# Two-armed indoor robot on wheels

**Who needs it**
- Research labs that teach robots to handle things in rooms built for people.
- We build about 40 a year, each to order. Customers open the robot, fit their own tools and repair it themselves.

**What it must do**
- Hold 3 kg in each hand, arm level, 650 mm from the shoulder to the middle of the grip.
- With the hand level, reach at least 500 mm ahead of the shoulders at any height from 300 to 1,500 mm.
- Grip objects up to 60 mm wide.
- Bring its hands from the lowest to the highest working height within 5 s.
- Drive forward and sideways and turn on the spot, at up to 0.8 m/s.
- Turn its cameras 70 degrees to each side and 40 degrees up and down.

**Where it works**
- Indoors, IP20.
- Through an 800 mm doorway with its arms hanging; no more than 800 mm long.
- On floors uneven by 5 mm across its width.
- On 1:12 ramps, where it must also stand with both loaded arms stretched out.

**Mass and power**
- 70 kg at most.
- 48 V battery, 4 hours at an average of 180 W.

**Safety**
- One emergency stop on the robot.
- Arms and loads must not fall when power goes.
- Obstacles are sensed on all four sides.

**Fits and service**
- Tool interface to ISO 9409-1-31.5-4-M5 on both arms.
- Wireless link to the operator.
- Battery and electronics come out with the arms and upper body in place.

---

**How high the shoulders must be**

The height band decides the layout. I take 284 mm from shoulder to elbow, 242 to the wrist and 190 on to the middle of the grip: 716 mm in all. With the hand level, only the first 526 mm can climb or drop. A fixed shoulder at 900 mm would need 600 mm each way, so it can't do it. Arms long enough would need 675 mm to the wrist to reach 500 ahead. That puts the load at 865 mm, and the shoulder torque rises from 46 to 56 N m, even if the arm gains no weight.

So the shoulders ride on a lift, from 632 to 1,132 mm. At the top the wrist lies √(526² − 368²) = 376 mm ahead and the grip 566. At the bottom the grip lies 598 ahead.

**Arms**

A level arm's payload asks 3 × 9.81 × 0.716 = 21 N m of the shoulder; I estimate 25 more for the arm itself. A 56 mm planetary actuator gives 25 N m, about half of that. I therefore build a strain-wave cartridge: a 0.51 N m frameless motor × 160 × 0.65 efficiency = 53 N m, rated 52, peak 120. Hard acceleration asks about a fifth more than the static 46, which the peak covers. The same cartridge serves shoulder pitch, shoulder roll and elbow, six in a robot. A crossed roller bearing carries each output.

The other arm axes are bought planetary actuators. With the elbow square, the upper-arm twist sees 13.1 N m from the payload and about 22 in all, against 25. Wrist pitch sees 3 × 9.81 × 0.19 = 5.6 N m from the payload, against 8, which leaves 2.4 for the hand's own weight. The wrist roll's 3 N m holds 3 kg up to 100 mm off its axis.

The links are 66 mm deep. Folded to 135 degrees about an axis on their centreline, their faces would meet 33 / tan 22.5° = 80 mm from the axis, and the links begin at 60 and 67. With the axis 12 mm ahead they meet at 51, where there is no link.

In the gripper, 2 N m on a pinion of 9 mm pitch radius pushes two racks with 111 N each. On rubber pads with a friction of 0.5 that holds 111 N, against 29 N of payload. The jaws open to 70 mm.

**Column**

Carriage, arms and payloads come to about 31 kg, or 304 N. A belt on a 40 mm pulley would ask 6 N m of its motor, and so a gearbox. A ball screw of 5 mm lead asks 304 × 0.005 / (2π × 0.9) = 0.27 N m of a 0.64 N m servo. At 150 mm/s the 500 mm take 3.3 s. The screw runs back under load, so the servo has a brake.

Two aluminium uprights carry a 15 mm rail each on their outer sides, with two blocks to a side, 116 mm apart. The fore-and-aft moment of one level arm loads each block of its pair with 46 / 0.116 = 400 N. The left rail lies against a milled ledge and the right one is set parallel to it. The nut floats in its bracket until the screw has shown where it wants to run.

**Base**

Two driven wheels with castors can't go sideways, and four steered wheels need eight motors. Four mecanum wheels need four, but each must stay loaded. The rear pair therefore sits on a rocker that tilts 1.5 degrees each way, with rubber blocks of about 60 N m a degree against sway. A 5 mm step across the 458 mm track tilts it 0.63 degrees, which leaves one rear wheel with 164 N more than the other, of some 390 N together. At the full tilt the light wheel would carry almost nothing.

The 6.8 kg battery lies over the rear axle as a counterweight. I estimate that the robot tips at 9.7 degrees with both payloads fully out and high. At that point the front wheels carry 43 kg each, over their 40 kg rating, so wheels rated for more must take their place. On the level it then tips at 9.81 × tan 9.7° = 1.7 m/s², less than the wheel brakes can give, so the drives creep at 0.1 m/s whenever an arm is out.

The wheel brakes hold 4 × 5 / 0.076 = 263 N straight ahead, and 263 / √2 = 186 N along a diagonal. A 1:12 ramp pulls with 70.

**Stopping, and getting the cables through**

The stop button and the front and rear bumpers act on a safety relay. It brakes the wheels and lift under power, drops the arm brakes at once without software, and cuts the drive supply a second later. There are 21 brakes: seven to an arm, one to a gripper, four on the wheels and one on the lift. A cartridge's brake holds 0.4 × 160 = 64 N m. An arm at full speed runs on by an estimated 15 degrees. That carries the grip on by 0.19 m, or by 0.19 + 0.43 × 0.26 = 0.30 m if the elbow runs on as well, and can strike someone, so the drivers hold the joints from shoulder to elbow to 70 degrees a second, half the cartridges' full speed, until the run-on is measured, and from then on to what it allows. From the lowest reach to the highest the shoulder turns 39 + 44 = 83 degrees. That takes 1.2 s at this speed, inside the lift's 3.3. The head has no brake and sinks to its stop.

Cables of 9 mm can't pass a cartridge whose shaft is 10 mm outside and already holds the encoder rod. They run outside the arms in clamps, with free bows at the joints. That is less tidy and can snag, but a customer can change a cable. At the lift the arms' cables roll in an energy chain inside the rear cover. The base has aluminium panels on all four sides, so the Wi-Fi antenna stands high on that cover.

**Making forty a year**

No piece carries a mould. The base is laser-cut 6061 plate: 8 mm frames and cross members slot half into each other and are drilled and tapped in jigs. The rear cover, the side panels and the side box are bent 5052. Joint parts are turned; cheeks, forks and shells are milled. Clamps, sills and corner guards are sintered nylon. The uprights are extruded, 80 lengths of about a metre a year. The arm links have their own section, though they use only some 21 m a year. That die is the tooling I would question first.

**Order of assembly, and what comes out again**

The rocker goes on the floor first, then frames and cross members. The column is built round its screw and bolted to the deck from below. Each arm is built on the bench, and a shoulder with its arm comes off by four screws and a plug. The base's electronics stand on a drawer that leaves through the left side and mates with one docking connector. The battery slides out behind the rear panel. With the drawer out, the lift servo drops past a dip in the front cross member.

**Check against the brief**

- Payload 3 kg at 650 mm: met by shoulder and twist, at 716 mm, with 46 of the shoulder's 52 N m and 22 of the twist's 25. It isn't shown for the wrist pitch: the hand's own moment must be summed, and above 2.4 N m a stronger actuator is needed. Whether the closed joints hold the load without overheating is to be tested.
- Level hand from 300 to 1,500 mm: met, 566 mm ahead at the worse end.
- Grip 60 mm: met, 70.
- Lowest to highest in 5 s: met, 3.3 s of lift with the arms moving meanwhile.
- Forward, sideways, turning, 0.8 m/s: met, 1.0 m/s with the arms in.
- Cameras: met, 80 degrees sideways and 45 up and down.
- Doorway: met, 714 mm over the elbows, and at least 2 × 365 = 730 over the side edges named below. Length: met, 697 mm over the bumpers.
- Uneven floor: met by estimate with the arms in, as the lighter rear wheel keeps (390 − 164) / 2 = 113 N. With them out the rear pair must carry more than 164 N together, or the rubber blocks must be softer; to be worked out, then tested.
- Ramp with both arms out: 9.7 degrees estimated against 4.8; to be tested. Driving up it: met, 4 × 8 / 0.076 = 421 N from the motors against 70.
- IP20: missed. The side vents and the floor have slots 10 mm wide, because vents 20 mm high or open windows would pass a 12.5 mm probe. Behind the wheels the frames and the ends of the cross members have large windows that do pass it. Cables run through these, so how to cover them is still to be worked out. The forearms' slots, 18 mm wide, and the two slots 20 mm high in the plate at the column's foot pass the probe too. So does the column's open front: behind the lift's motor plate a gap of 34 mm leads down into the base. These need covers as well.
- 70 kg: missed. Base 36, column 17, carriage 3, arms 22 and head 2 make about 80 kg. The roomy joint housings are the place to save. They won't give 10 of the arms' 22 kg: the base's plates must get lighter too, and the tipping angle be worked out again with less counterweight. Whether housings and plates together give enough is still to be worked out, since the covers for IP20 and the side edges come on top of the 80 kg.
- Four hours at 180 W: met by the sum, 48 V × 20 Ah = 960 Wh, or 5.3 hours when new and 4.3 when the pack has faded to 80%; still to be tested. With 15 Ah it would last exactly four hours when new and fall short as it aged: to serve until 80% it must start with 15 / 0.8 = 19 Ah. The bay leaves it only 3 mm above and 7 at each side, so the cells are NMC, which are denser than LiFePO4. In 6.8 kg they need to hold 141 Wh a kilogram, which such packs do.
- Emergency stop: met, on the column's back. Arms and loads without power: the cartridges' brakes hold 64 N m against 46; the brakes of the lift, the grippers and the bought actuators are to be tested, and so is the run-on.
- Obstacles sensed on four sides: met, by two time-of-flight sensors on each. The sides have no bumper, so sideways the robot relies on its sensors alone. Both need contact edges along their whole length, wired to the safety relay, that come off for the drawer and the wheels. The hanging elbows stand 357 mm from the middle and would strike first, so the edges must reach past them by at least the 8 mm in which the base stops from 0.1 m/s, to 365, and still leave play in the doorway's 400. From 0.8 m/s the wheel brakes need 0.8² × 86 / (2 × 263) = 0.10 m, more than such edges or the 22 mm bumpers give, so how the base is slowed before it touches must be worked out. These edges, that slowing, the covers for IP20, the stronger wheels, the saving in mass, the open sums and tests and the buyer's answer on the drivers hold up the release; the model below has neither the edges nor the covers nor the stronger wheels nor the saving yet.
- Tool interface and wireless link: met, with four M5 on 31.5 mm round a 20 mm pilot, and Wi-Fi.
- Battery and electronics out with the arms in place: met for the battery and the drawer; missed for the driver boards of the shoulder pitch joints, which come out only with the arm off, and for the drivers inside the bought actuators of arms, grippers and head. Drivers outside the joints would need motor and encoder leads along every arm, so I ask the buyer whether these may come out with the arm or actuator.

design.py (build123d, millimetres) builds the pieces and their assembly, and ends with product, the parts list, where each made piece names the folder of its shop programs. Part 1 of 7:

FILE: design.py
"""A mecanum base, a ball-screw lift, two seven-axis arms with grippers, and a pan-tilt camera head."""
import functools
import math
from collections import defaultdict
from contextlib import contextmanager
from typing import NamedTuple

from build123d import *

# x runs to the robot's left (side 1, red rings), y to its rear, z up. A pair (a, b) is a span from a to b.
FIT, SLIP = 0.03, 0.1  # come off the diameter of a pilot: between turned faces, and where one is milled
LEAD_IN = 0.4
CLINCH_D = 4.2  # the hole of an M3 self-clinching nut
PIN_D, PIN_PLAY, PIN_SLOT, OVERRUN = 4, 0.1, 5, 3  # dowels that clock and stop the joints; a stop lies 3 degrees past its range

# ---- Base
WHEEL_D, WHEEL_X, WHEEL_Y = 152, 229, (-189, 295)
AXLE_Z = WHEEL_D / 2
ROLLERS, ROLLER_D, ROLLER_END_D, ROLLER_L, ROLLER_PIN, ROLLER_LUG = 9, 26, 17, 66, 6, 3
ROLLER_R = (WHEEL_D - ROLLER_D) / 2
WHEEL_FACE, WHEEL_BORE, WHEEL_WEB, WHEEL_CAP_D, WHEEL_RING_D = 28, 52, (-23, -17), 94, 104
FLOOR_Z, DECK_Z = (32, 34), (207, 213)
BASE_Y, BASE_X, REAR_X, CORNER_R, FLARE_Y, FLARE_ANGLE = (-268, 385), 235, 250, 65, 166, 30
SIDE_SEAM_Z, SEAM = 154, 0.6
DECK_BEVEL, DECK_SHEET, DECK_RIM, SHEET_SEAMS, MIDDLE_SHEET_X, REAR_SHEET_X = 4.5, 1, 11, (-68, 212), 174, 122
STUD_D, STUD_H, STUDS = 16, 14, ((0, -186), (128, -186), (205, 12), (79, 320), (136, 320))
FRAME_X, CROSS_Y, PLATE, LAP_Z, RIB = (161, 169), (-63, 153), 8, 120, 16
PANEL, SIDE_PANEL, PANEL_X, SILL_Z, ARCH_Y, ARCH_R = 3, 2, 152, 68, (-70, 214), 45
SIDE_SLOTS = (((-89, 140), (174, 184)), ((19, 108), (119, 129)), ((19, 108), (135, 145)), ((-10, 140), (39, 49)), ((-10, 140), (55, 65)))  # too narrow for a 12.5 mm probe
GUARD_Z, GUARD_WALL, GUARD_PROUD, GUARD_TAIL, GUARD_HOLES = 160, 4, 2, 28, 12.5
POST_X, POST_DEPTH, POST_TOP, POST_HOLES = (135, 186), 20, 158, 20
ROCK, ROCKER_Y, ROCKER_H, ROCKER_PLATE, PIVOT_D, BUSH_D, BUSH_FLANGE = 1.5, 33, 68, 5, 12, 18, 3
ROCKER_SPRING, ROCKER_PRELOAD = (24, 12.5), 0.5  # rubber blocks over the rocker's ends, 60 N m a degree
PIVOT_FLANGE, PIVOT_PCD, PIVOT_L = 32, 22, 16
WINDOW, WINDOW_Z, LIGHT, SENSOR, SENSOR_X, SONAR_X, SONAR_Z, SONAR_D = (230, 30), 171, (87, 8), (58, 22), 82, 100, 93, 22
BUMPER_D, BUMPER_Z, BUMPER_L, BUMPER_DEPTH = 24, 52, 364, 22
BUMPER_RAIL, RAIL_FLOOR, RAIL_LIP, RAIL_MOUTH, SILL_WALL = (20, 7.5), 4, 1.5, 13, 4
GEARMOTOR_D, GEARMOTOR_L, GEARMOTOR_PCD, GEARMOTOR_PILOT, GEARMOTOR_SHAFT, KEY_W = 60, 145, 50, 40, 12, 4
AXLE_D, AXLE_SEAT, AXLE_BEARINGS, AXLE_FLANGE = 20, 32, (2, 20), (29, 37)  # ball bearings 6804, from the frame's outer face
BATTERY, BATTERY_Y, BATTERY_LUG, SOCKET, SOCKET_NOSE = (256, 205, 86), 278, (150, 5, 16), (70, 30), (50, 16, 10)  # over the rear axle, against the arms' reach
SHELF_Z, SHELF_FRONT, TRAY_SHEET, TRAY_RIM = 116, 190, 2, 12
BAY_Y, DRAWER_Y, DRAWER_Z, DRAWER_LIP, ROWS = (-43, 133), (-47, 137), 52, (100, 15), (-6, 96)  # the electrics slide out through the left frame
ELECTRICS = {"Computer": ((150, 70, 125), (-80, ROWS[0])), "Base controller": ((50, 70, 100), (24, ROWS[0])), "Wheel drive": ((45, 70, 120), (76, ROWS[0]), (90, ROWS[1])),
             "Converter": ((50, 70, 110), (129, ROWS[0])), "Drawer plug": ((40, 70, 70), (-143, ROWS[1])), "Contactor": ((45, 60, 70), (-92, ROWS[1]), (-43, ROWS[1])),
             "Precharge unit": ((30, 70, 50), (-1, ROWS[1])), "Safety relay": ((45, 70, 100), (41, ROWS[1])), "Fuse block": ((34, 70, 40), (135, ROWS[1])),
             "Main fuse": ((30, 70, 40),)}  # size and places on the drawer, whose looms lie in the aisle between the rows
DOCK_Y, DOCK_Z, DOCK_SHEET, DOCK_NOSE, DOCK_DEPTH, DOCK_HOLES, MAIN_FUSE_Y = (-4, 148), (35, 128), 3, (48, 16), 34, 60, 22  # the drawer docks on a plate on the right frame
SIDE_SENSORS_Y, REAR_SENSOR_X, SERVO_DIP = (-22, 104), 100, 24  # obstacle sensors in the top side slots and the rear panel; the front cross member dips under the lift servo

# ---- Column and lift
COLUMN_X, COLUMN_Y, COLUMN_Z, COLUMN_BACK, CAP_H, CAP_TOP = (60, 92), (-78, 30), (DECK_Z[1], 1210), 112, 16, 5
PORT_X, PORT_Y, PORT_D, WEB_X, WEB_Y = 69, (-68, 20), 6.8, 65, (-40, -4)  # screw ports and web of the uprights
STRIP_X, STRIP_W, STRIP, STRIP_SLOT, STRIP_SLOTS = 83.5, 17, 3, (8, 18), (399, 497, 582, 668, 912, 948)
BACK_PLATE, COVER, COVER_LAP, LINER, SLIT_Y = 1, 1.2, 18, 0.5, -30
RAIL_X, RAIL_Y, RAIL, RAIL_Z, RAIL_PITCH, RAIL_CHANNEL = 72, -22, 15, (515, 1201), 60, 40  # 15 mm profile rail
RAIL_STOCK, RAIL_LEDGE_Z = 1.5, (530, 1170)  # the rails' seats are milled; the left one keeps a ledge as the datum
BLOCK_H, BLOCK_W, BLOCK_L, BLOCK_HOLES, BLOCK_Z = 28, 34, 61.4, 26, (1045, 1161.3)
STROKE, LEAD, SCREW_D, SCREW_Y, SCREW_Z, JOURNAL, SCREW_SEAT = 500, 5, 20, -43, (461, 1184), 15, 32
MOTOR_PLATE_Z, BEARING_BLOCK_Z, BEARING_BLOCK, SERVO, SERVO_L, SERVO_PCD, SERVO_PILOT = (321, 331), (358, 467), 64, 60, 104, 70, 50
CROSSBAR_Z, NUT_Z, NUT_D, NUT_PCD, NUT_BRACKET_H = (1180, 1197), 1060, 36, 47, 36
NUT_FLOAT, LOCK_SPACER, POST_SPIGOT = 0.8, 6, (8, 2.5)
LOWER_SLOT, LOWER_SLOTS, LOWER_HOLE = (70, 20), (253, 300), 3
FOOT_X, FOOT_Y, FOOT_H, FOOT_WALL, BRACKET, FOOT_BOX, FOOT_BOX_Y, TRUNK_AT = 150, (-68, 160), 25, 4, (38, 62, 78), (44, 88, 82), 100, (110, 12)
DRIVE_W, DRIVE_Y, DRIVE_EAR, DRIVE_PORT_Y = 32, (-7, 30), (9, 3), -29  # the drive stands at the back of its box, with room for plugs in front
STOP_H, BUFFER_H, STOP_BUTTON_Z, LIFT_SENSORS = 58, 8, 1120, [(42, COLUMN_Y[1], z) for z in (569, 1097)]  # each switch trips 9 before its buffer
ANTENNA, ANTENNA_RISE = (36, 15), 60  # on the rear cover, above the release button
BOX_Y, BOX_Z, BOX_DEPTH, BOX_SHEET, VENT_D, PLUG_X, PLUG_PITCH, JUNCTION = (47, 163), (676, 834), 41, 1.5, 88, 113, 27, (28, 74, 22)
CHAIN_R, CHAIN_X, CHAIN_Y, CHAIN_H, CHAIN_ENDS, CHAIN_LOOP_Z = 68, (-78, 58), (52, 76), 15, (660, 885), 635  # energy chain in the rear cover, bent to 7.5 cable diameters
BRIDGE_Y, BRIDGE_Z, BRIDGE_EYE, BRIDGE_EYE_TOP, BRIDGE_LUG, ANCHOR_H = (35, 44), (922, 936), (31.5, 44), 951, 6, 30
FINGER_ROOM, GUARD_FIN, GUARD_LEG, BRISTLE_ROOT = 28, 20, 5, 3.5  # at each end of the bridge's slots (ISO 13854 asks 25); the brush holders' fin, leg and channel
CARRIAGE_Y, CARRIAGE_X, CARRIAGE_Z, EAR_Z = (-87, -79), (100, 108), (1020, 1160), 1075
CHEST, CHEST_Z, CHEST_HOLES = (184, 192, 3), 1068, (80, 81)
CLEAT_Y, CLEAT_H, CLEAT_LEG, CLEAT_Z = (-67, 1), 48, 3, (945, 1187)

# ---- Joint cartridge, z from the output face into the housing
HUB_D, HUB_PCD, HUB_SPIGOT, HUB_DOWEL_R, RATIO = 47, 32, 1.5, 18.5, 160
ROLLER_BEARING, ROLLER_BEARING_Z = (40, 65), (5, 15)  # crossed roller bearing 40 x 65 x 10
FLANGE_D, FLANGE_PCD, PILOT_D, CLAMP_PCD, SEAL_D = 95, 87, 78, 71, 54
CUP_Z, CUP_BORE, CUP_BOSS, CUP_PCD, SPLINE_D, SPLINE_PCD, SPLINE_Z = 17.5, 16, (32, 4.3), 24, 70, 62, (38.8, 46.3)  # strain wave set, size 20
SHIM, NIP, CUP_WASHER = 0.1, 0.03, 1.5  # friction shims; the hub is faced to its bearing, so that the hub ring nips the inner ring
WAVE_KEY, WAVE_KEY_Z, KEY_DEPTHS, SHAFT_FLAT, SHAFT_BORE = (3, 8), 44.5, (1.8, 1.4), 0.5, 3.7  # parallel key DIN 6885 A 3 x 3 x 8
WAVE_TOP, WAVE_BORE, CASE_Z, STATOR_D, STATOR_Z, ROTOR_BORE = 50.5, 9, 49.3, 50, (54, 71), 26  # frameless motor 50 x 17
SHAFT_D, SHAFT_SEAT, SHAFT_BEARINGS, END_PLAY = 10, 19, (52, 76), 0.1  # ball bearings 6800
BRAKE_D, BRAKE_Z, BRAKE_PCD, BRAKE_BORE = 40, (82, 96), 34, 8
BOARD_D, BOARD_Z, BOARD, ROD_D, ROD_Z = 70, 100, 1.6, 3, (12.5, 96)
BOARD_ROOM, BOARD_RECESS_D = 3, BOARD_D + 1.5  # over the board, whose tallest parts stand 2 high
ROD_BUSH_D, ROD_BUSH_Z, MAGNET, MAGNET_CUP_D = 5, (87.5, 91.5), (6, 2), 7.6

# ---- Arms
SHOULDER, UPPER_ARM, FOREARM, ELBOW_OFFSET = (282, RAIL_Y, 1132), 284, 242, 12
BARREL_D, PITCH_FACE, ROLL_FACE, ELBOW_FACE = 100, 70, 48, 41  # output faces, from the crossing of the axes
MOUNT_Z, MOUNT_NECK, ADAPTOR_D, ADAPTOR_L, SLEEVE_D, SLEEVE_X, RING_W = (48, 104), 37, 88, 15, 97, (-72, -53), 9
MOUNT_FLANGE, MOUNT_HOLES, MOUNT_DOWEL, MOUNT_RELIEF = (78, 112, 8), (33, 50), (20, 51), (75, 17)
BARREL_Z, BUSH_L, BUSH_BORE, CHEEK_R, CHEEK_BEVEL = (2, 84), 8, 90, 51, 9
REAR_CHEEK_Z, FRONT_CHEEK_Z, YOKE_Z, YOKE_X = (-6.5, 1.5), (84.5, 107), (-102, -62), 36
YOKE_WALL, YOKE_END_WALL, YOKE_FLOOR, YOKE_SCREW_Z = 10, 4, 7, (-74, -91)  # the cheeks' screws run inside the block's side walls, which bear their preload
LINK, LINK_CORNER, LINK_WALL, LINK_RECESS, LINK_BAND, LINK_SLOT = 66, 14, 4.5, 1.5, 17, (-114, -48)
UPPER_LINK_Z, FORE_LINK_Z, SPIGOT_L, SPIGOT_BORE, CLAMP_Z = (-224, -103), (-209, -67), 16, 44, (-82, -30)
ELBOW_HALF, ELBOW_NECK, ELBOW_FOOT, ELBOW_RING_X, ELBOW_ENDS, ELBOW_BEVEL = 26, 60, 66, 48, (-68, 75), 12
FORK_NECK_X, FORK_HEEL, SADDLE_D = 42, 28, BARREL_D + 1.2  # the elbow fork's neck reaches into its disc, and its foot ends on the neck, clear of the thin skirt
CUTTER_R = 6.5  # inside corners that a 12 mm end mill leaves
ACTUATOR_D, TWIST_L, WRIST_L, OUTPUT_D, OUTPUT_H, OUTPUT_PCD, ACTUATOR_PCD = 56, 88, 44, 36, 4, 26, 40
TWIST_OUTPUT_D, TWIST_PCD, LINK_STOP_R, WRIST_STOP_R, HAND_D = 40, 30, 32, 38.5, 52
SMALL_D, SMALL_L, SMALL_OUTPUT_D, SMALL_OUTPUT_H, SMALL_OUTPUT_PCD, SMALL_PCD = 44, 32, 24, 3, 13, 36
FORK_X, FORK_R, FORK_SKIRT, LUG_X, DOWEL_D = 27.5, 18.5, 21, (-27, -20.5), 8
WRIST_D, DISC_Z, WRIST_ROLL_Z, TOOL_Z = 92, (-31, -19), -68, -76
TOOL_PCD, TOOL_PILOT, TOOL_DOWEL = 31.5, 20, 5  # ISO 9409-1-31.5-4-M5
CABLE_D, CLAMP_EYES, CLAMP_H, CLAMP_HOLES, CLAMP_GRIP, CLAMP_SLIT = 9, (13, 24), 22, 11, 0.2, 7
LOOP_R, LOOP_BENDS = 30, {1: (102, -259, 115), -1: (106, -260, 115)}  # the twist's service loop behind each upper arm: radius, and its bends in degrees from the band on
PORT, ARM_PORT, SMALL_PORT, LARGE_PORT, SHEET_PORT, RUBBER_PRESS = 11, 13, 7, 22, 14, 0.3  # holes for grommets; the arms' pass an XT30 plug
CORES_D, ARM_PLUG, TOOL_PLUG = 5, (12.5, 44), (11, 16)
WRIST_LEAD, LEAD_NOTCH, KEEPER, KEEPER_R, LINK_PORT = 5, 8, (25, 9, 2.5), 37.5, (13, 31)  # the wrist's feed lies in an open notch under a keeper
CLOCK_SPRING_D, CLOCK_SPRING_Z, CLOCK_SOCKET = (55, 71, 75), (-72.5, -65, -49), (41.7, -65.5)  # a coiled flat cable takes the gripper's feed through the wrist roll

# ---- Gripper, z from the tool flange
PALM, PALM_Z, PALM_WALL, NECK_D, PALM_SEAM, GRIP_FLOOR_Z = (104, 76), (-46, -12), 2.5, 60, -15, (-34, -30)
MODULE, PINION_TEETH, PINION_Z, BACKLASH, PINION_BORE = 1, 18, (-44, -36), 0.08, 6
PINION_SEAT, PINION_KEY, PINION_WASHER = -31, (2, 4), (9, 0.8)  # parallel key DIN 6885 2 x 2
MINI_RAIL_Y, MINI_RAIL_L, MINI_BLOCKS_X, RACK_X, RACK_Z, RACK_GAPS = 24.5, 96, (-43.5, -14.5), (-53, 4.5), -49, (-3, 13)
MINI_BLOCK_L, MINI_BLOCK_HOLES = 28.9, (10, 15)  # 9 mm miniature rail, two blocks a jaw: the hardest fingertip grip puts 0.93 kN on each, of 2.55
RACK_BACK, RACK_SEAT_Y, CARRIER_WELL, CARRIER_DOWEL = 13, (12, 35.2), 5.5, (3, 8)
JAW_X, JAW_OPEN, CARRIER, FINGER_T, FINGER_Y, FINGER_TIP, PAD = 40, 5, (19, 62, 17), 14, (-30, 10), -144, (3, 36, 60)
PITCH_R = MODULE * PINION_TEETH / 2
JAW_SHUT = JAW_X - FINGER_T / 2 - PAD[0]

# ---- Head, z from the column's cap
NECK_Y, NECK_D0, NECK_H, PAN_D, PAN_Z, PAN_RING_H = -25, 100, 37, 94, (37.5, 96), 8.5
TILT, TILT_CAP_D, TILT_WALL, TILT_CAP_X, STEM_Y = (-11, 74), 55, (23, 25.5), 60.5, (1, 23)
BAR, BAR_Z, BAR_Y, BAR_WALL, BEZEL, LENS_X, LENS_D = (250, 53), 65, (-77, -2), 3, 12, 98, (22, 26)
TOP_LIGHT, TOP_LIGHT_Y = (122, 12), -66
IDLE_WALL, BEZEL_SPIGOT, PAN_STOP_R, CAMERA_SUPPLY = 29, 10, 40, (34, 22, 12)

POSE = {1: (14, -8, 0, -29, -20, -12, 14), -1: (13, 14, 8, -41, -10, 4, -10)}
PAN = -6
TURN_RANGE, PAN_RANGE = 150, 80  # each way: twist, forearm roll and wrist roll; head pan


# ======================================================================== drawing aids
X, Y, Z = Vector(1, 0, 0), Vector(0, 1, 0), Vector(0, 0, 1)
CUT, KEEP = Mode.SUBTRACT, Mode.INTERSECT
FROM_BASE = (Align.CENTER, Align.CENTER, Align.MIN)
SIDES = (1, -1)


def size(span):
    return span[1] - span[0]


def mid(span):
    return (span[0] + span[1]) / 2


def both(half):
    return -half, half


def inset(span, margin):
    return span[0] + margin, span[1] - margin


def level(z):
    return Plane.XY.offset(z)


def across_x(x):
    """A sketch plane with y to the right and z up; it extrudes toward +x."""
    return Plane.YZ.offset(x)


def across_y(y):
    """A sketch plane with x to the right and z up; it extrudes toward -y."""
    return Plane.XZ.offset(-y)


def facing(point, way, x=None):
    """A place whose z points that way."""
    return Location(Plane(origin=point, z_dir=way, x_dir=x or (Y if abs(Vector(way).X) > 0.9 else X)))


def bolt_circle(pcd, count, z, way=Z, start=0):
    return [Rot(0, 0, start + k * 360 / count) * facing((pcd / 2, 0, z), way) for k in range(count)]


def radial(r, z, angles=(45, 135, 225, 315)):
    return [Rot(0, 0, a) * facing((r, 0, z), X) for a in angles]


def outline(*corners):
    """A closed outline through corners (x, y) or (x, y, radius)."""
    ends = []
    for before, here, after in zip(corners[-1:] + corners[:-1], corners, corners[1:] + corners[:1]):
        p = Vector(*here[:2])
        if len(here) == 2:
            ends.append([p])
            continue
        a, b = (Vector(*before[:2]) - p).normalized(), (Vector(*after[:2]) - p).normalized()
        half = math.radians(a.get_angle(b)) / 2
        leg = here[2] / math.tan(half)
        ends.append([p + a * leg, p + (a + b).normalized() * here[2] * (1 / math.sin(half) - 1), p + b * leg])
    edges = []
    for here, after in zip(ends, ends[1:] + ends[:1]):
        if len(here) == 3:
            edges.append(Edge.make_three_point_arc(*here))
        if (here[-1] - after[0]).length > 1e-6:
            edges.append(Edge.make_line(here[-1], after[0]))
    return Face(Wire(edges))


def mirrored(*corners):
    """The outline whose right half runs through these corners."""
    return outline(*corners, *[(-c[0], *c[1:]) for c in reversed(corners)])


def window(u, v, r):
    return outline((u[0], v[0], r), (u[1], v[0], r), (u[1], v[1], r), (u[0], v[1], r))


def stadium(length, width, u=0, v=0):
    return window((u - length / 2, u + length / 2), (v - width / 2, v + width / 2), min(length, width) / 2)


def arc_slot(r, middle, half, width=PIN_SLOT):
    """A slot on a circle about the origin, half degrees to each side of middle."""
    at = lambda radius, angle: Vector(radius, 0).rotate(Axis.Z, middle + angle)
    inner, outer = r - width / 2, r + width / 2
    sides = [Edge.make_three_point_arc(at(radius, -half), at(radius, 0), at(radius, half)) for radius in (inner, outer)]
    ends = [Edge.make_three_point_arc(at(inner, s * half), at(r, s * half) + at(width / 2, s * (half + 90)), at(outer, s * half)) for s in SIDES]
    return Face(Wire(sides + ends))


def channel(width, depth, sheet):
    """The section of a sheet bent to a U with an inside radius of one thickness: the back lies on v = 0."""
    w = width / 2
    return outline((w, depth), (w - sheet, depth), (w - sheet, sheet, sheet), (sheet - w, sheet, sheet), (sheet - w, depth), (-w, depth), (-w, 0, 2 * sheet), (w, 0, 2 * sheet))


def octagon(across, corner):
    a, b = across / 2, across / 2 - corner
    return mirrored((b, -a), (a, -b), (a, b), (b, a))


def half_section(*corners):
    """The half section of a turned piece about z, through corners (diameter, z) or (diameter, z, chamfer)."""
    spots, points = [Vector(c[0] / 2, 0, c[1]) for c in corners], []
    for k, (p, c) in enumerate(zip(spots, corners)):
        points += [p + (q - p).normalized() * c[2] for q in (spots[k - 1], spots[(k + 1) % len(spots)])] if len(c) == 3 else [p]
    return Face(Wire.make_polygon(points))


def ring_section(bore, outside, z, edge=LEAD_IN):
    return half_section((bore, z[0], edge), (outside, z[0], edge), (outside, z[1], edge), (bore, z[1], edge))


def block(x, y, z, mode=Mode.ADD):
    """A box between three spans, in the part that is being built."""
    with Locations((mid(x), mid(y), mid(z))):
        Box(abs(size(x)), abs(size(y)), abs(size(z)), mode=mode)


def round_bar(d, z, *places, mode=Mode.ADD):
    """A cylinder over a span of z at each place, in the part that is being built."""
    with Locations(*[(p if isinstance(p, Location) else Pos(*p)) * Pos(0, 0, z[0]) for p in places or [(0, 0)]]):
        Cylinder(d / 2, size(z), align=FROM_BASE, mode=mode)


def bore(d, z, *places):
    round_bar(d, z, *places, mode=CUT)


def slab(face, plane, amount, mode=Mode.ADD):
    """An outline extruded from a plane, in the part that is being built."""
    extrude(plane * face, amount=amount, dir=plane.z_dir, mode=mode)


def about(middle, whole):
    return middle - whole / 2, middle + whole / 2


def handed(part, side):
    return part if side > 0 else part.mirror(Plane.YZ)


# ======================================================================== screws: all go in with medium thread lock
PITCH = {2.5: 0.45, 3: 0.5, 4: 0.7, 5: 0.8, 6: 1, 8: 1.25}
CLEARANCE = {3: 3.4, 4: 4.5, 5: 5.5, 6: 6.6, 8: 9}
CAP, BUTTON, SUNK = "Cap screw", "Button screw", "Countersunk screw"
STANDARD = {CAP: "ISO4762 M", BUTTON: "ISO7380 M", SUNK: "ISO10642 M"}
HEAD = {CAP: {3: (5.5, 3), 4: (7, 4), 5: (8.5, 5), 6: (10, 6), 8: (13, 8)}, BUTTON: {3: (5.7, 1.65), 4: (7.6, 2.2), 5: (9.5, 2.75)}}
KEY = {CAP: {3: 2.5, 4: 3, 5: 4, 6: 5, 8: 6}, BUTTON: {3: 2, 4: 2.5, 5: 3}, SUNK: {3: 2, 4: 2.5, 5: 3, 6: 4, 8: 5}}
SINK, DRILL_POINT = 2.24, 0.3


class Screws(NamedTuple):
    """A pattern of screws. grip: from the head's seat to the thread; well: room above the seat; beyond: how far a through thread runs past the tip."""
    kind: str
    d: float
    length: float
    grip: float
    places: list
    well: float = 0
    beyond: float = 0

    def cleared(self):
        """For the piece under the head, where its far face is hollow: the clearance holes run right through."""
        return self._replace(grip=self.grip + 1)

    def threads(self, at=Location(), spare=1):
        """The tapped holes, as a bought unit lists them."""
        ends = [[tuple(round(v, 3) for v in (at.inverse() * p * Pos(0, 0, -z)).position) for z in (self.grip, self.length + spare)] for p in self.places]
        return [{"male": False, "d": self.d, "pitch": PITCH[self.d], "from": a, "to": b} for a, b in ends]


def clinch_nuts(screws, sheet):
    """The places of the nuts that are pressed into the far face of the sheet behind these screws."""
    return [place * facing((0, 0, -screws.grip - sheet), -Z) for place in screws.places]


def clinch_holes(sheet, *patterns):
    bore(CLINCH_D, (-sheet, 0), *[place for screws in patterns for place in clinch_nuts(screws, sheet)])


def make_clinch_nut():
    with BuildPart() as nut:
        revolve(half_section((3, -0.9), (CLINCH_D, -0.9), (CLINCH_D, 0), (6.3, 0), (6.3, 1.5), (3, 1.5)), Axis.Z)
    return nut.part


def on_both_sides(kind, d, length, grip, points, way, **more):
    """Screws at points on the robot's left, and their mirror images."""
    places = [facing((s * x, y, z), Vector(s * way.X, way.Y, way.Z)) for s in SIDES for x, y, z in points if s > 0 or x]
    return Screws(kind, d, length, grip, places, **more)


def drill(*patterns, at=Location()):
    """Cuts what falls on the part that is being built of each screw's counterbore, clearance hole and thread; at: where the part stands."""
    for s in patterns:
        free = CLEARANCE[s.d]
        head = SINK * s.d if s.kind == SUNK else math.ceil(HEAD[s.kind][s.d][0] + 0.3)
        top = [(0, s.well), (head, s.well), (head, 0)] if s.well else [(0, 0)] + [(head, 0)] * (s.kind == SUNK)
        seat = (free, -(head - free) / 2 if s.kind == SUNK else 0)
        if s.beyond:
            thread = [(s.d, -s.grip), (s.d, -s.length - s.beyond), (0, -s.length - s.beyond)]
        else:
            pitch = PITCH[s.d]
            core, tapped, drilled = round(s.d - pitch + 0.01, 1), s.length + 1.5 * pitch, s.length + 3.2 * pitch
            thread = [(s.d, -s.grip), (s.d, -tapped), (core, -tapped), (core, -drilled), (0, -drilled - DRILL_POINT * core)]
        shank = [seat, (free, -s.grip)] if s.grip > -seat[1] else [(s.d, -(head - s.d) / 2)]
        hole = Solid.revolve(half_section(*top, *shank, *thread[len(shank) == 1:]), 360, Axis.Z)
        with Locations(*[at.inverse() * p for p in s.places]):
            add(hole, mode=CUT)


@functools.cache
def make_screw(kind, d, length):
    end = min(0.12 * d, 0.6)
    if kind == SUNK:
        head, high, crown = SINK * d, 0, [(d, -(SINK - 1) * d / 2), (SINK * d, 0)]
    else:
        head, high = HEAD[kind][d]
        crown = [(d, 0), (head, 0), (head, high, 0.1 * high)] if kind == CAP else [(d, 0), (head, 0), (head, 0.15 * high), (0.8 * head, 0.66 * high), (0.55 * head, high)]
    with BuildPart() as screw:
        revolve(half_section((0, -length), (d, -length, end), *crown, (0, high)), Axis.Z)
        with BuildSketch(level(high)):
            RegularPolygon(KEY[kind][d] / 2, 6, major_radius=False)
        extrude(amount=-0.4 * d, mode=CUT)
    return screw.part


def plain_ring(inside, outside, z):
    with BuildPart() as ring:
        round_bar(outside, z)
        if inside:
            bore(inside, z)
    return ring.part


def dowel(d, length):
    return plain_ring(0, d, (0, length))


def make_short_dowel():
    return dowel(PIN_D, 8)


def make_dowel():
    return dowel(PIN_D, 12)


def make_long_dowel():
    return dowel(PIN_D, 20)


def make_yoke_dowel():
    return dowel(*YOKE_DOWEL)


def trim_ring(inside, outside, width):
    with BuildPart() as ring:
        revolve(ring_section(inside, outside, (0, width)), Axis.Z)
    return ring.part


def bearing_ring(inside, outside, width, outer):
    """One ring of a sealed ball bearing."""
    race = inside + 0.32 * (outside - inside)
    return plain_ring(race + 0.2, outside, (0, width)) if outer else plain_ring(inside, race, (0, width))


# ======================================================================== joint cartridge: shoulder pitch, shoulder roll and elbow
CLAMP_SCREWS = Screws(SUNK, 3, 8, 3, bolt_circle(CLAMP_PCD, 8, ROLLER_BEARING_Z[0] - 3, -Z, 22.5))
HUB_BACK, CUP_SEAT = ROLLER_BEARING_Z[1] - NIP - SHIM, CUP_Z + CUP_BOSS[1]
CUP_HOLES = bolt_circle(CUP_PCD, 8, 0, Z, 22.5)
CUP_SCREWS = Screws(CAP, 3, 14, CUP_SEAT + CUP_WASHER - HUB_BACK, [Pos(0, 0, CUP_SEAT + CUP_WASHER) * hole for hole in CUP_HOLES])  # class 12.9
SPLINE_SCREWS = Screws(CAP, 3, 20, 13.5, bolt_circle(SPLINE_PCD, 12, CASE_Z + 3))  # class 12.9
BRAKE_SCREWS = Screws(BUTTON, 3, 25, BOARD_Z + BOARD - BRAKE_Z[0], bolt_circle(BRAKE_PCD, 3, BOARD_Z + BOARD, Z, 90), beyond=1)
FLANGE_SCREWS = Screws(BUTTON, 4, 16, size(ROLLER_BEARING_Z), bolt_circle(FLANGE_PCD, 6, ROLLER_BEARING_Z[0], -Z), beyond=7)
HUB_SCREWS = Screws(CAP, 4, 12, 5, bolt_circle(HUB_PCD, 8, -5, -Z), well=4.5)  # class 12.9
LEAD_HOLE, MOTOR_PADS, BRAKE_PLUG, BUS_PLUGS, PLUG_Z = (0, -22), (0, -29), (21.6, 20.5), ((-31, 5.5), (31, 5.5)), BOARD_Z - 17  # the bus plugs stand outside the motor case


def hub_dowel(side=1):
    """It clocks the link on the hub, and so keeps the output encoder's zero."""
    return Rot(0, 0, side * 22.5) * Pos(HUB_DOWEL_R, 0, 0)


def flange_dowel(side=1):
    return Pos(0, side * FLANGE_PCD / 2, 0)


def make_joint_housing():
    front, back = ROLLER_BEARING_Z
    with BuildPart() as housing:
        revolve(half_section((ROLLER_BEARING[1], front, LEAD_IN), (FLANGE_D, front, LEAD_IN), (FLANGE_D, back), (PILOT_D - SLIP, back), (PILOT_D - SLIP, 21), (74, 23),
                             (74, CASE_Z + 3), (SPLINE_D, CASE_Z + 3, LEAD_IN), (SPLINE_D, SPLINE_Z[0]), (55, SPLINE_Z[0]), (55, back), (ROLLER_BEARING[1], back)), Axis.Z)
        drill(CLAMP_SCREWS, SPLINE_SCREWS)
        bore(CLEARANCE[4], ROLLER_BEARING_Z, *bolt_circle(FLANGE_PCD, 6, 0))
        bore(PIN_D, ROLLER_BEARING_Z, flange_dowel())
    return housing.part


def make_bearing_clamp_ring():
    """Its rim stands clear of the housing, so that the screws clamp the bearing."""
    seat, land = ROLLER_BEARING_Z[0], ROLLER_BEARING[1] - 0.4
    with BuildPart() as ring:
        revolve(half_section((SEAL_D, 2, 0.3), (79, 2, 0.3), (79, seat - 0.2, 0.3), (land, seat - 0.2), (land, seat), (SEAL_D, seat, 0.3)), Axis.Z)
        drill(CLAMP_SCREWS)
    return ring.part


def make_output_hub():
    front, back = ROLLER_BEARING_Z[0], HUB_BACK
    with BuildPart() as hub:
        revolve(half_section((0, 2.5), (16, 2.5), (16, SHIM), (HUB_D - FIT, SHIM, LEAD_IN), (HUB_D - FIT, front), (ROLLER_BEARING[0], front), (ROLLER_BEARING[0], back, LEAD_IN),
                             (CUP_BORE, back, LEAD_IN), (CUP_BORE, back - 4), (0, back - 4)), Axis.Z)
        drill(CUP_SCREWS, HUB_SCREWS)
        bore(PIN_D, (0, 4), hub_dowel())
    return hub.part


def make_hub_shim():
    """Between hub and link: the eight screws hold 290 N m with it, and 75 without."""
    with BuildPart() as shim:
        round_bar(HUB_D - 2, (0, SHIM))
        bore(22, (0, SHIM))
        bore(CLEARANCE[4], (0, SHIM), hub_dowel(), *bolt_circle(HUB_PCD, 8, 0))
    return shim.part


def make_hub_ring():
    back, top, pilot = HUB_BACK + SHIM, CUP_Z - SHIM, CUP_BORE - FIT
    with BuildPart() as ring:
        revolve(half_section((ROD_D, ROD_Z[0]), (pilot, ROD_Z[0], LEAD_IN), (pilot, back), (HUB_D, back), (HUB_D, CUP_Z - 0.5), (CUP_BOSS[0], CUP_Z - 0.5), (CUP_BOSS[0], top),
                             (pilot, top), (pilot, CUP_Z + 4, LEAD_IN), (ROD_D, CUP_Z + 4, 0.3)), Axis.Z)
        drill(CUP_SCREWS)
    return ring.part


def boss_ring(thickness):
    with BuildPart() as ring:
        round_bar(CUP_BOSS[0] - 0.4, (0, thickness))
        bore(CUP_BORE + 0.4, (0, thickness))
        bore(CLEARANCE[3], (0, thickness), *CUP_HOLES)
    return ring.part


def make_friction_shim():
    """One on each face of the hub ring: the cup's eight screws hold 200 N m with them, and 50 without."""
    return boss_ring(SHIM)


def make_cup_washer():
    return boss_ring(CUP_WASHER)


def make_motor_front_plate():
    seat, top = SPLINE_Z[1], SHAFT_BEARINGS[0] + 5
    with BuildPart() as plate:
        revolve(half_section((52, seat), (SPLINE_D - FIT, seat, LEAD_IN), (SPLINE_D - FIT, CASE_Z), (25, CASE_Z), (25, top), (SHAFT_SEAT, top, LEAD_IN), (SHAFT_SEAT, SHAFT_BEARINGS[0]),
                             (16, SHAFT_BEARINGS[0]), (16, WAVE_TOP + 0.5), (22, WAVE_TOP + 0.5), (22, seat + 0.7), (52, seat + 0.7)), Axis.Z)
        drill(SPLINE_SCREWS)
    return plate.part


def make_motor_case():
    wall, seat = SHAFT_BEARINGS[1], STATOR_D + 0.05
    with BuildPart() as case:
        revolve(half_section((seat, CASE_Z, LEAD_IN), (SPLINE_D - FIT, CASE_Z, LEAD_IN), (SPLINE_D - FIT, CASE_Z + 3), (54.5, CASE_Z + 3), (54.5, BRAKE_Z[0], LEAD_IN), (16, BRAKE_Z[0]),
                             (16, wall + 5), (SHAFT_SEAT, wall + 5), (SHAFT_SEAT, wall, LEAD_IN), (48.8, wall), (48.8, STATOR_Z[1]), (seat, STATOR_Z[1])), Axis.Z)
        drill(SPLINE_SCREWS, BRAKE_SCREWS)
        bore(4.2, (wall, BRAKE_Z[0]), LEAD_HOLE)
    return case.part


WAVE_KEY_AT = facing((WAVE_BORE / 2 - KEY_DEPTHS[0], 0, WAVE_KEY_Z), X)


def make_rotor_shaft():
    wave, rotor, brake = WAVE_BORE - FIT, ROTOR_BORE - FIT, BRAKE_BORE - FIT
    front, rear, end = SHAFT_BEARINGS[0] + 5, SHAFT_BEARINGS[1] - END_PLAY, ROD_Z[1] - 1
    with BuildPart() as shaft:
        revolve(half_section((SHAFT_BORE, SPLINE_Z[0]), (wave, SPLINE_Z[0], LEAD_IN), (wave, WAVE_TOP), (SHAFT_D, WAVE_TOP, 0.25), (SHAFT_D, front), (12.5, front), (12.5, front + 1),
                             (rotor, front + 1, LEAD_IN), (rotor, STATOR_Z[1] + 2), (28, STATOR_Z[1] + 2), (28, STATOR_Z[1] + 3.5), (12.5, STATOR_Z[1] + 3.5), (12.5, rear), (SHAFT_D, rear),
                             (SHAFT_D, BRAKE_Z[0] + 1, LEAD_IN), (brake, BRAKE_Z[0] + 1), (brake, end, LEAD_IN), (ROD_BUSH_D, end, 0.3), (ROD_BUSH_D, ROD_BUSH_Z[0]),
                             (SHAFT_BORE, ROD_BUSH_Z[0])), Axis.Z)
        slab(stadium(*WAVE_KEY), Plane(WAVE_KEY_AT), WAVE_KEY[0], CUT)
        block((BRAKE_BORE / 2 - SHAFT_FLAT, BRAKE_BORE), both(BRAKE_BORE), (BRAKE_Z[0] + 1, end), CUT)
    return shaft.part


def make_wave_key():
    with BuildPart() as key:
        slab(stadium(WAVE_KEY[0] - FIT, WAVE_KEY[1] - FIT), level(0), WAVE_KEY[0])
    return key.part


def make_encoder_rod():
    """Brings the output's angle through the hollow shaft to the board."""
    return plain_ring(0, ROD_D - FIT, ROD_Z)


def make_rod_bush():
    """In the shaft's end: it holds the rod's tip on the axis."""
    return plain_ring(ROD_D, ROD_BUSH_D + FIT, ROD_BUSH_Z)


def make_magnet_cup():
    """It slips over the rod until the magnet meets the rod's end."""
    seat, low, stem, pocket = ROD_Z[1], ROD_BUSH_Z[1] + 0.5, ROD_BUSH_D - 0.4, MAGNET[0] + 0.1
    with BuildPart() as cup:
        revolve(half_section((ROD_D, low, 0.3), (stem, low), (stem, seat - 0.6), (MAGNET_CUP_D, seat - 0.6), (MAGNET_CUP_D, seat + MAGNET[1]), (pocket, seat + MAGNET[1], 0.2), (pocket, seat), (ROD_D, seat)), Axis.Z)
    return cup.part


def make_joint_driver_board():
    with BuildPart() as board:
        round_bar(BOARD_D, (0, BOARD))
        bore(3.2, (0, BOARD), *bolt_circle(BRAKE_PCD, 3, 0, Z, 90))
    return board.part


def make_crossed_roller_outer_ring():
    return plain_ring(52.2, ROLLER_BEARING[1], ROLLER_BEARING_Z)


def make_crossed_roller_inner_ring():
    with BuildPart() as ring:
        front, back = ROLLER_BEARING_Z
        revolve(half_section((ROLLER_BEARING[0], front), (49.5, front), (52, front + 2), (52, back - 2), (49.5, back), (ROLLER_BEARING[0], back)), Axis.Z)
    return ring.part


def make_output_seal():
    return plain_ring(HUB_D - FIT, SEAL_D, (2.2, 4.6))


def make_circular_spline():
    with BuildPart() as ring:
        revolve(ring_section(50.9, SPLINE_D, SPLINE_Z), Axis.Z)
        bore(3.5, SPLINE_Z, *bolt_circle(SPLINE_PCD, 12, 0))
    return ring.part


def make_flexspline():
    boss = CUP_BOSS[0]
    with BuildPart() as cup:
        revolve(half_section((CUP_BORE, CUP_Z), (boss, CUP_Z), (boss, CUP_Z + 0.3), (49.8, CUP_Z + 0.3, 2), (49.8, SPLINE_Z[0] - 0.6), (50.4, SPLINE_Z[0]), (50.4, SPLINE_Z[1]),
                             (48.6, SPLINE_Z[1]), (48.6, CUP_Z + 0.9, 1.7), (boss, CUP_Z + 0.9), (boss, CUP_SEAT), (CUP_BORE, CUP_SEAT)), Axis.Z)
        bore(3.5, (CUP_Z, CUP_SEAT), *CUP_HOLES)
    return cup.part


def make_wave_generator():
    low, top = SPLINE_Z[0], SPLINE_Z[1] - 0.3
    with BuildPart() as plug:
        revolve(half_section((WAVE_BORE, low), (48.3, low), (48.3, top), (44.5, top), (44.5, top - 3), (38.8, top - 3), (38.8, top), (20.9, top), (20.9, WAVE_TOP), (WAVE_BORE, WAVE_TOP)), Axis.Z)
        block((0, WAVE_BORE / 2 + KEY_DEPTHS[1]), both(WAVE_KEY[0] / 2), (low, WAVE_TOP), CUT)
    return plug.part


def make_motor_stator():
    low, top = STATOR_Z
    with BuildPart() as stator:
        revolve(half_section((35, low), (37.6, low), (37.6, low - 4, 1.2), (46.8, low - 4, 1.2), (46.8, low), (STATOR_D, low), (STATOR_D, top),
                             (46.8, top), (46.8, top + 4, 1.2), (37.6, top + 4, 1.2), (37.6, top), (35, top)), Axis.Z)
    return stator.part


def make_motor_rotor():
    return plain_ring(ROTOR_BORE, 33.8, (STATOR_Z[0] - 2, STATOR_Z[1] + 2))


def make_shaft_bearing_outer_ring():
    return bearing_ring(SHAFT_D, SHAFT_SEAT, 5, True)


def make_shaft_bearing_inner_ring():
    return bearing_ring(SHAFT_D, SHAFT_SEAT, 5, False)


def make_brake_magnet():
    low, top = BRAKE_Z
    with BuildPart() as body:
        revolve(half_section((16, low), (BRAKE_D, low), (BRAKE_D, top), (21, top), (21, top - 4), (13, top - 4), (13, low + 4.2), (29, low + 4.2), (29, low + 1.8), (16, low + 1.8)), Axis.Z)
        drill(BRAKE_SCREWS)
    return body.part


def make_brake_disc():
    low = BRAKE_Z[0] + 1
    with BuildPart() as disc:
        revolve(half_section((BRAKE_BORE, low), (12.5, low), (12.5, low + 1), (28.5, low + 1), (28.5, low + 3), (12.5, low + 3), (12.5, low + 9.5), (BRAKE_BORE, low + 9.5)), Axis.Z)
        block((BRAKE_BORE / 2 - SHAFT_FLAT + FIT, BRAKE_BORE / 2 + 1), both(3), (low, low + 9.5))
    return disc.part


def make_motor_encoder_ring():
    """It has the motor's ten pole pairs, and its rim runs under the board's sensor."""
    low, rim, top = BRAKE_Z[1] - 3.5, BRAKE_Z[1] + 0.5, ROD_Z[1] + 2
    with BuildPart() as ring:
        revolve(half_section((BRAKE_BORE, low), (20, low), (20, rim), (24, rim), (24, top), (BRAKE_BORE, top)), Axis.Z)
    return ring.part


def make_output_encoder_magnet():
    return plain_ring(0, MAGNET[0], (0, MAGNET[1]))


def make_board_spacer():
    return plain_ring(3.2, 5.5, (0, BOARD_Z - BRAKE_Z[1]))


# ======================================================================== shoulder
DRUM_SCREWS = FLANGE_SCREWS._replace(length=40, grip=MOUNT_NECK - ROLLER_BEARING_Z[0], beyond=0)
MOUNT_SCREWS = Screws(CAP, 5, 16, MOUNT_FLANGE[2], [facing((s * MOUNT_HOLES[0], t * MOUNT_HOLES[1], MOUNT_Z[1] - MOUNT_FLANGE[2]), -Z) for s in SIDES for t in SIDES], beyond=0.5)
MOUNT_DOWELS = [Pos(s * MOUNT_DOWEL[0], t * MOUNT_DOWEL[1], MOUNT_Z[1]) for t in SIDES for s in SIDES]  # the lower pair locates the arm and carries it while the screws go in
SLEEVE_SCREWS = Screws(SUNK, 4, 12, (SLEEVE_D - ADAPTOR_D) / 2, radial(SLEEVE_D / 2, -3.3, range(0, 360, 60)), well=1, beyond=2)
PITCH_IN_BARREL = facing((-PITCH_FACE, 0, ROLL_FACE), -X, Z)
YOKE_SCREW_X = YOKE_X - YOKE_WALL / 2
YOKE_SCREWS = Screws(CAP, 5, 100, FRONT_CHEEK_Z[0] - REAR_CHEEK_Z[0], [facing((s * YOKE_SCREW_X, y, REAR_CHEEK_Z[0]), -Z) for s in SIDES for y in YOKE_SCREW_Z])

YOKE_DOWEL, YOKE_DOWELS = (5, 10), [Pos(s * YOKE_SCREW_X, mid(YOKE_SCREW_Z), REAR_CHEEK_Z[1]) for s in SIDES]  # they locate the arm on the rear cheek, and hold it while the front cheek is off
CHEEK_PLUG = Screws(SUNK, 3, 6, 0, [Pos(-38.4, 0, FRONT_CHEEK_Z[1])], beyond=1)
ROLL_AT = facing((0, ROLL_FACE, 0), -Y)
OUTPUT_SCREWS = Screws(CAP, 4, 12, 5, bolt_circle(OUTPUT_PCD, 6, 5), well=30)
TWIST_SCREWS = OUTPUT_SCREWS._replace(places=bolt_circle(TWIST_PCD, 8, 5))  # class 12.9
TWIST_AT = Pos(0, 0, YOKE_Z[0] + 2)
STOP_DEPTH, LINK_STOPS = 3.4, {s: Rot(0, 0, 270 - 45 * s) * Pos(LINK_STOP_R, 0, -4) for s in SIDES}  # a pin in the top of the forearm
TWIST_LUG_AT, TWIST_LUG_HALF, TWIST_LUG_W, TWIST_LUG_H = 225, 5, 4.5, 4  # the twist's stop is milled from the solid on top of the upper arm: its place and half its arc in degrees, its width and height
MOUNT_CLAMP_Z, ARM_BAND_AT = MOUNT_Z[0] + 15, Pos(38, 72, -76) * Rot(-17, 4, 23)
MOUNT_CLAMP_AT = [Rot(0, 0, a) * Pos(BARREL_D / 2 + 1, 0, MOUNT_CLAMP_Z) for a in (90, 270)]
MOUNT_PLUGS = Screws(SUNK, 3, 6, 0, [facing((BARREL_D / 2 + 1, y, MOUNT_Z[0] + 24), X) for y in (-15, 15)], beyond=1)  # these, like all plugs below, only blank a spare tapped hole
DRUM_PLUGS = Screws(SUNK, 3, 6, 0, radial(BARREL_D / 2, ROLLER_BEARING_Z[1] + 3, both(30)), well=1)
MOUNT_CORNER = 28
MOUNT_PORTS = radial((BARREL_D + 2 - MOUNT_CORNER) / math.sqrt(2), MOUNT_Z[1] - 21, (135, 225))


def barrel_ports(side):
    """Two ways out for cables and one way in, on top where the yoke never passes, and beside the slim motor case."""
    return [radial(BARREL_D / 2, z, (side * angle,))[0] for angle, z in ((97, 60), (114, 68), (131, 60))]


def make_shoulder_mount():
    """It goes over the driver board after the leads are plugged, which lie in the neck's reliefs; the flange's four screws free the whole arm."""
    (front, back), (wide, high, thick), half = MOUNT_Z, MOUNT_FLANGE, BARREL_D / 2 + 1
    knee = 2 * half - MOUNT_CORNER - wide / 2
    with BuildPart() as mount:
        slab(octagon(2 * half, MOUNT_CORNER), level(front), size(MOUNT_Z))
        slab(mirrored((wide / 2, -high / 2, 6), (wide / 2, -knee, CUTTER_R), (half, MOUNT_CORNER - half), (half, half - MOUNT_CORNER), (wide / 2, knee, CUTTER_R), (wide / 2, high / 2, 6)), level(back), -thick)
        revolve(half_section((0, MOUNT_NECK), (SLEEVE_D - SLIP, MOUNT_NECK, LEAD_IN), (SLEEVE_D - SLIP, front), (0, front)), Axis.Z)
        bore(PILOT_D - 1, (MOUNT_NECK, back))
        bore(94, (front + 11, back))
        bore(MOUNT_RELIEF[1], (MOUNT_NECK, back), *bolt_circle(MOUNT_RELIEF[0], 6, 0, Z, 30))
        bore(PIN_D + PIN_PLAY, (-5, 0), *MOUNT_DOWELS)
        drill(DRUM_SCREWS, MOUNT_SCREWS, MOUNT_PLUGS, *[clamp_screws(at)._replace(beyond=4) for at in MOUNT_CLAMP_AT])
        bore(ARM_PORT, (-8, 1), *MOUNT_PORTS)
    return mount.part


def make_shoulder_drum():
    seat, back = ROLLER_BEARING_Z[1], MOUNT_Z[0] - 5
    with BuildPart() as drum:
        revolve(half_section((FLANGE_D + 0.4, 2.6), (BARREL_D, 2.6, 1), (BARREL_D, back, LEAD_IN), (SLEEVE_D, back, LEAD_IN), (SLEEVE_D, MOUNT_NECK), (92, MOUNT_NECK),
                             (92, seat + 6), (PILOT_D, seat + 6), (PILOT_D, seat, LEAD_IN), (FLANGE_D + 0.4, seat)), Axis.Z)
        drill(DRUM_SCREWS, DRUM_PLUGS)
        bore(PIN_D + PIN_PLAY, (seat, seat + 6), flange_dowel())
    return drum.part


def make_shoulder_adaptor():
    back, front = HUB_SPIGOT, HUB_SPIGOT - ADAPTOR_L
    with BuildPart() as adaptor:
        revolve(half_section((20, 0), (HUB_D, 0), (HUB_D, back, LEAD_IN), (ADAPTOR_D - SLIP, back, LEAD_IN), (ADAPTOR_D - SLIP, front, 1), (72, front), (72, -10), (62, -5), (20, -5)), Axis.Z)
        drill(HUB_SCREWS._replace(well=0), SLEEVE_SCREWS._replace(beyond=0))
        bore(PIN_D + PIN_PLAY, (-5, 0), hub_dowel())
    return adaptor.part


def shoulder_barrel(side):
    r, lip, seat = BARREL_D / 2, SLEEVE_X[1] + 1.5, ROLLER_BEARING_Z[1]
    neck = math.sqrt((r + CUTTER_R) ** 2 - (lip + CUTTER_R) ** 2)
    sleeve = facing((0, 0, ROLL_FACE), X)
    with BuildPart() as barrel:
        with BuildSketch(level(BARREL_Z[0])):
            add(outline((SLEEVE_X[1], -neck), (lip + CUTTER_R, -neck), (0, 0), (lip + CUTTER_R, neck), (SLEEVE_X[1], neck)))
            with Locations((lip + CUTTER_R, neck), (lip + CUTTER_R, -neck)):
                Circle(CUTTER_R, mode=CUT)
            Circle(r)
        extrude(amount=size(BARREL_Z))
        round_bar(SLEEVE_D, SLEEVE_X, sleeve)
        with BuildSketch(Plane((SLEEVE_X[1], 0, ROLL_FACE), Y, X)) as shoulder:
            Circle(r)
            Rectangle(2 * neck, ROLL_FACE - BARREL_Z[0], align=(Align.CENTER, Align.MAX))
            fillet(shoulder.vertices().filter_by(lambda v: v.Y < 0 and math.hypot(v.X, v.Y) < r + 0.1), CUTTER_R)
        extrude(amount=lip - SLEEVE_X[1])
        bore(ADAPTOR_D, (SLEEVE_X[0], ADAPTOR_L - HUB_SPIGOT - PITCH_FACE), sleeve)
        bore(66, (SLEEVE_X[0], -r), sleeve)
        bore(FLANGE_D + 0.4, (0, seat))
        bore(PILOT_D, BARREL_Z)
        bore(94, (seat + 8, BARREL_Z[1]))
        bore(FLANGE_D, (BARREL_Z[1] - BUSH_L, BARREL_Z[1]))
        drill(FLANGE_SCREWS)
        drill(SLEEVE_SCREWS.cleared(), at=PITCH_IN_BARREL.inverse())
        bore(PIN_D + PIN_PLAY, (seat, seat + 8), flange_dowel())
        bore(ARM_PORT, (-5, 1), *barrel_ports(side))
    return barrel.part


def make_left_shoulder_barrel():
    return shoulder_barrel(1)


def make_right_shoulder_barrel():
    return shoulder_barrel(-1)


def make_idler_bush():
    return trim_ring(BUSH_BORE, FLANGE_D + 0.08, BUSH_L)


def make_shoulder_ring():
    return trim_ring(SLEEVE_D + 0.05, 102, RING_W)


def cheek_outline():
    """A disc about the roll axis with a leg down to the yoke block."""
    r, low, knee = CHEEK_R, YOKE_Z[0], -CHEEK_R * math.tan(math.radians(22.5))
    outer = [(32, low, 10), (44, -86, 12), (r, -20, 120), (r, r, r)]
    inner = [(-r, r, r), (-r, knee, r), (25 - r, knee - 25, 12), (-42, -70, 10), (-41, -91, 10), (-30, low, 10)]
    return outline(*outer, *inner)


def rear_cheek(side):
    with BuildPart() as cheek:
        slab(cheek_outline(), level(REAR_CHEEK_Z[0]), size(REAR_CHEEK_Z))
        chamfer(cheek.faces().sort_by(Axis.Z)[0].edges(), 2)
        bore(HUB_D, (0, HUB_SPIGOT))
        bore(42, (REAR_CHEEK_Z[0], -5))
        slab(window((-17, 17), (-92, -50), CUTTER_R), level(REAR_CHEEK_Z[1]), -5, CUT)
        drill(HUB_SCREWS._replace(well=0), YOKE_SCREWS)
        bore(PIN_D + PIN_PLAY, (-5, 0), Rot(0, 0, 90 - 90 * side) * hub_dowel(side))
        bore(YOKE_DOWEL[0], (-size(REAR_CHEEK_Z), 0), *YOKE_DOWELS)
    return handed(cheek.part, side)


def make_left_rear_cheek():
    return rear_cheek(1)


def make_right_rear_cheek():
    return rear_cheek(-1)


def front_cheek(side):
    back, front = FRONT_CHEEK_Z
    with BuildPart() as cheek:
        slab(cheek_outline(), level(back), size(FRONT_CHEEK_Z))
        chamfer(cheek.faces().sort_by(Axis.Z)[-1].edges(), CHEEK_BEVEL)
        revolve(half_section((0, back), (BUSH_BORE - 0.2, back), (BUSH_BORE - 0.2, BARREL_Z[1] - BUSH_L, LEAD_IN), (0, BARREL_Z[1] - BUSH_L)), Axis.Z)
        bore(83, (0, front - 7))
        bore(BOARD_RECESS_D, (0, BOARD_Z + BOARD + BOARD_ROOM))
        slab(window((-19, 20), (-93, -49), CUTTER_R), level(back), size(FRONT_CHEEK_Z) - 4.5, CUT)
        drill(YOKE_SCREWS, CHEEK_PLUG)
    return handed(cheek.part, side)


def make_left_front_cheek():
    return front_cheek(1)


def make_right_front_cheek():
    return front_cheek(-1)


def make_yoke_block():
    y, (low, top) = (ROLL_FACE - FRONT_CHEEK_Z[0], ROLL_FACE - REAR_CHEEK_Z[1]), YOKE_Z
    with BuildPart() as yoke:
        block(both(YOKE_X), y, YOKE_Z)
        slab(window(both(YOKE_X - YOKE_WALL), inset(y, YOKE_END_WALL), CUTTER_R), level(top), low + YOKE_FLOOR - top, CUT)
        bore(TWIST_OUTPUT_D, (low, low + 2))
        bore(12, YOKE_Z)
        slab(arc_slot(LINK_STOP_R, TWIST_LUG_AT, TURN_RANGE + OVERRUN + TWIST_LUG_HALF), level(low), STOP_DEPTH, CUT)
        bore(YOKE_DOWEL[0] + PIN_PLAY, (0, 5), *[ROLL_AT * place for place in YOKE_DOWELS])
        drill(TWIST_SCREWS._replace(well=0), at=TWIST_AT.inverse())
        drill(YOKE_SCREWS, at=ROLL_AT.inverse())
    return yoke.part


# ======================================================================== links: one extrusion, z down from the top end
LINK_DIAGONAL = (LINK - LINK_CORNER) / math.sqrt(2)
UPPER_LINK_L, FORE_LINK_L = size(UPPER_LINK_Z), size(FORE_LINK_Z)
CASE_SCREWS_Z = -9


def link_screws(z):
    return Screws(SUNK, 4, 16, LINK_DIAGONAL - ACTUATOR_D / 2, radial(LINK_DIAGONAL, z), beyond=4)


def clamp_screws(at):
    return Screws(BUTTON, 3, 6, 3, [at * facing((3, s * CLAMP_HOLES, 0), X) for s in SIDES], beyond=2.6)


def link_clamp_at(side, z):
    return Rot(0, 0, 90 - 90 * side) * Pos(LINK / 2 - LINK_RECESS, 0, z)


def link_section():
    """Corners of the extrusion's outside and of its void, with four ribs that seat the actuator."""
    a, b, wall = LINK / 2, LINK / 2 - LINK_CORNER, LINK / 2 - LINK_WALL
    quarters = lambda points: [(x * c - y * s, x * s + y * c) for c, s in ((1, 0), (0, 1), (-1, 0), (0, -1)) for x, y in points]
    return quarters([(a, b), (b, a)]), quarters([(wall, 17.5), (26.6, 18.8), (23, 15.2), (15.2, 23), (18.8, 26.6), (17.5, wall)])


def link(length, actuator, clamp_z, slot=None):
    outside, void = link_section()
    with BuildPart() as tube:
        with BuildSketch():
            add(outline(*outside))
            add(outline(*void), mode=CUT)
        extrude(amount=-length)
        bore(ACTUATOR_D, (-actuator - 1, 0))
        bore(ACTUATOR_D, (-length, SPIGOT_L + 0.5 - length))
        for turn in range(0, 360, 90):
            face = Plane(Rot(0, 0, turn) * Location(across_y(-LINK / 2)))
            slab(window(both(15.5), (LINK_BAND - length, -LINK_BAND), 3.5), face, -LINK_RECESS, CUT)
            if slot:
                slab(window(both(9), slot, 9), face, -LINK_WALL - 1, CUT)
        if slot:
            bore(PIN_D, (0, 4), *LINK_STOPS.values())
            bore(5.5, (-14, 1), *radial(LINK_DIAGONAL, LINK_BAND + 5 - length))
        else:
            slab(arc_slot(LINK_STOP_R, TWIST_LUG_AT, TWIST_LUG_HALF, TWIST_LUG_W), level(0), TWIST_LUG_H)
            bore(6.6, (0, LINK), facing((0, 0, LINK_BAND + 9 - length), -Y))
        drill(link_screws(CASE_SCREWS_Z).cleared(), link_screws(SPIGOT_L / 2 - length).cleared(), *[clamp_screws(link_clamp_at(s, clamp_z)) for s in SIDES])
    return tube.part


def make_upper_arm_link():
    return link(UPPER_LINK_L, TWIST_L, CLAMP_Z[0])


def make_forearm_link():
    return link(FORE_LINK_L, WRIST_L, CLAMP_Z[1], slot=LINK_SLOT)


def make_cable_clamp():
    """Two eyes on a foot; the cables run along z, snap in from the side, and are gripped."""
    with BuildPart() as clamp:
        slab(outline((0, -14.5), (3, -14.5), (3, -7.5), (CLAMP_EYES[1] + 7.5, -7.5, 6), (CLAMP_EYES[1] + 7.5, 7.5, 6), (3, 7.5), (3, 14.5), (0, 14.5)), level(-CLAMP_H / 2), CLAMP_H)
        bore(CABLE_D - CLAMP_GRIP, both(CLAMP_H), *[(x, 0) for x in CLAMP_EYES])
        for x in CLAMP_EYES:
            block(about(x, CLAMP_SLIT), (0, CABLE_D), both(CLAMP_H), CUT)
        drill(clamp_screws(Location()))
    return clamp.part


def grommet(hole, wall, length):
    """A rubber bush with its lip on z = 0."""
    with BuildPart() as bush:
        revolve(half_section((hole - 2 * wall, -length), (hole + RUBBER_PRESS, -length, 0.3), (hole + RUBBER_PRESS, 0), (hole + 1.4 * wall, 0), (hole + 1.4 * wall, 1.5, 0.5), (hole - 2 * wall, 1.5)), Axis.Z)
    return bush.part


def make_grommet():
    return grommet(PORT, 1, 4.5)


def make_split_grommet():
    return grommet(ARM_PORT, 2, 4.5)


def make_small_grommet():
    return grommet(SMALL_PORT, 1, 4.5)


def make_large_grommet():
    return grommet(LARGE_PORT, 1, FOOT_WALL)


def make_arm_plug():
    """A mated pair in the arm's cable, on the carriage: the arm comes off with its own leads."""
    d, length = ARM_PLUG
    with BuildPart() as plug:
        revolve(half_section((0, 0), (d, 0, 1.5), (d, length / 2 - 0.5), (d - 1, length / 2), (d, length / 2 + 0.5), (d, length, 1.5), (0, length)), Axis.Z)
    return plug.part
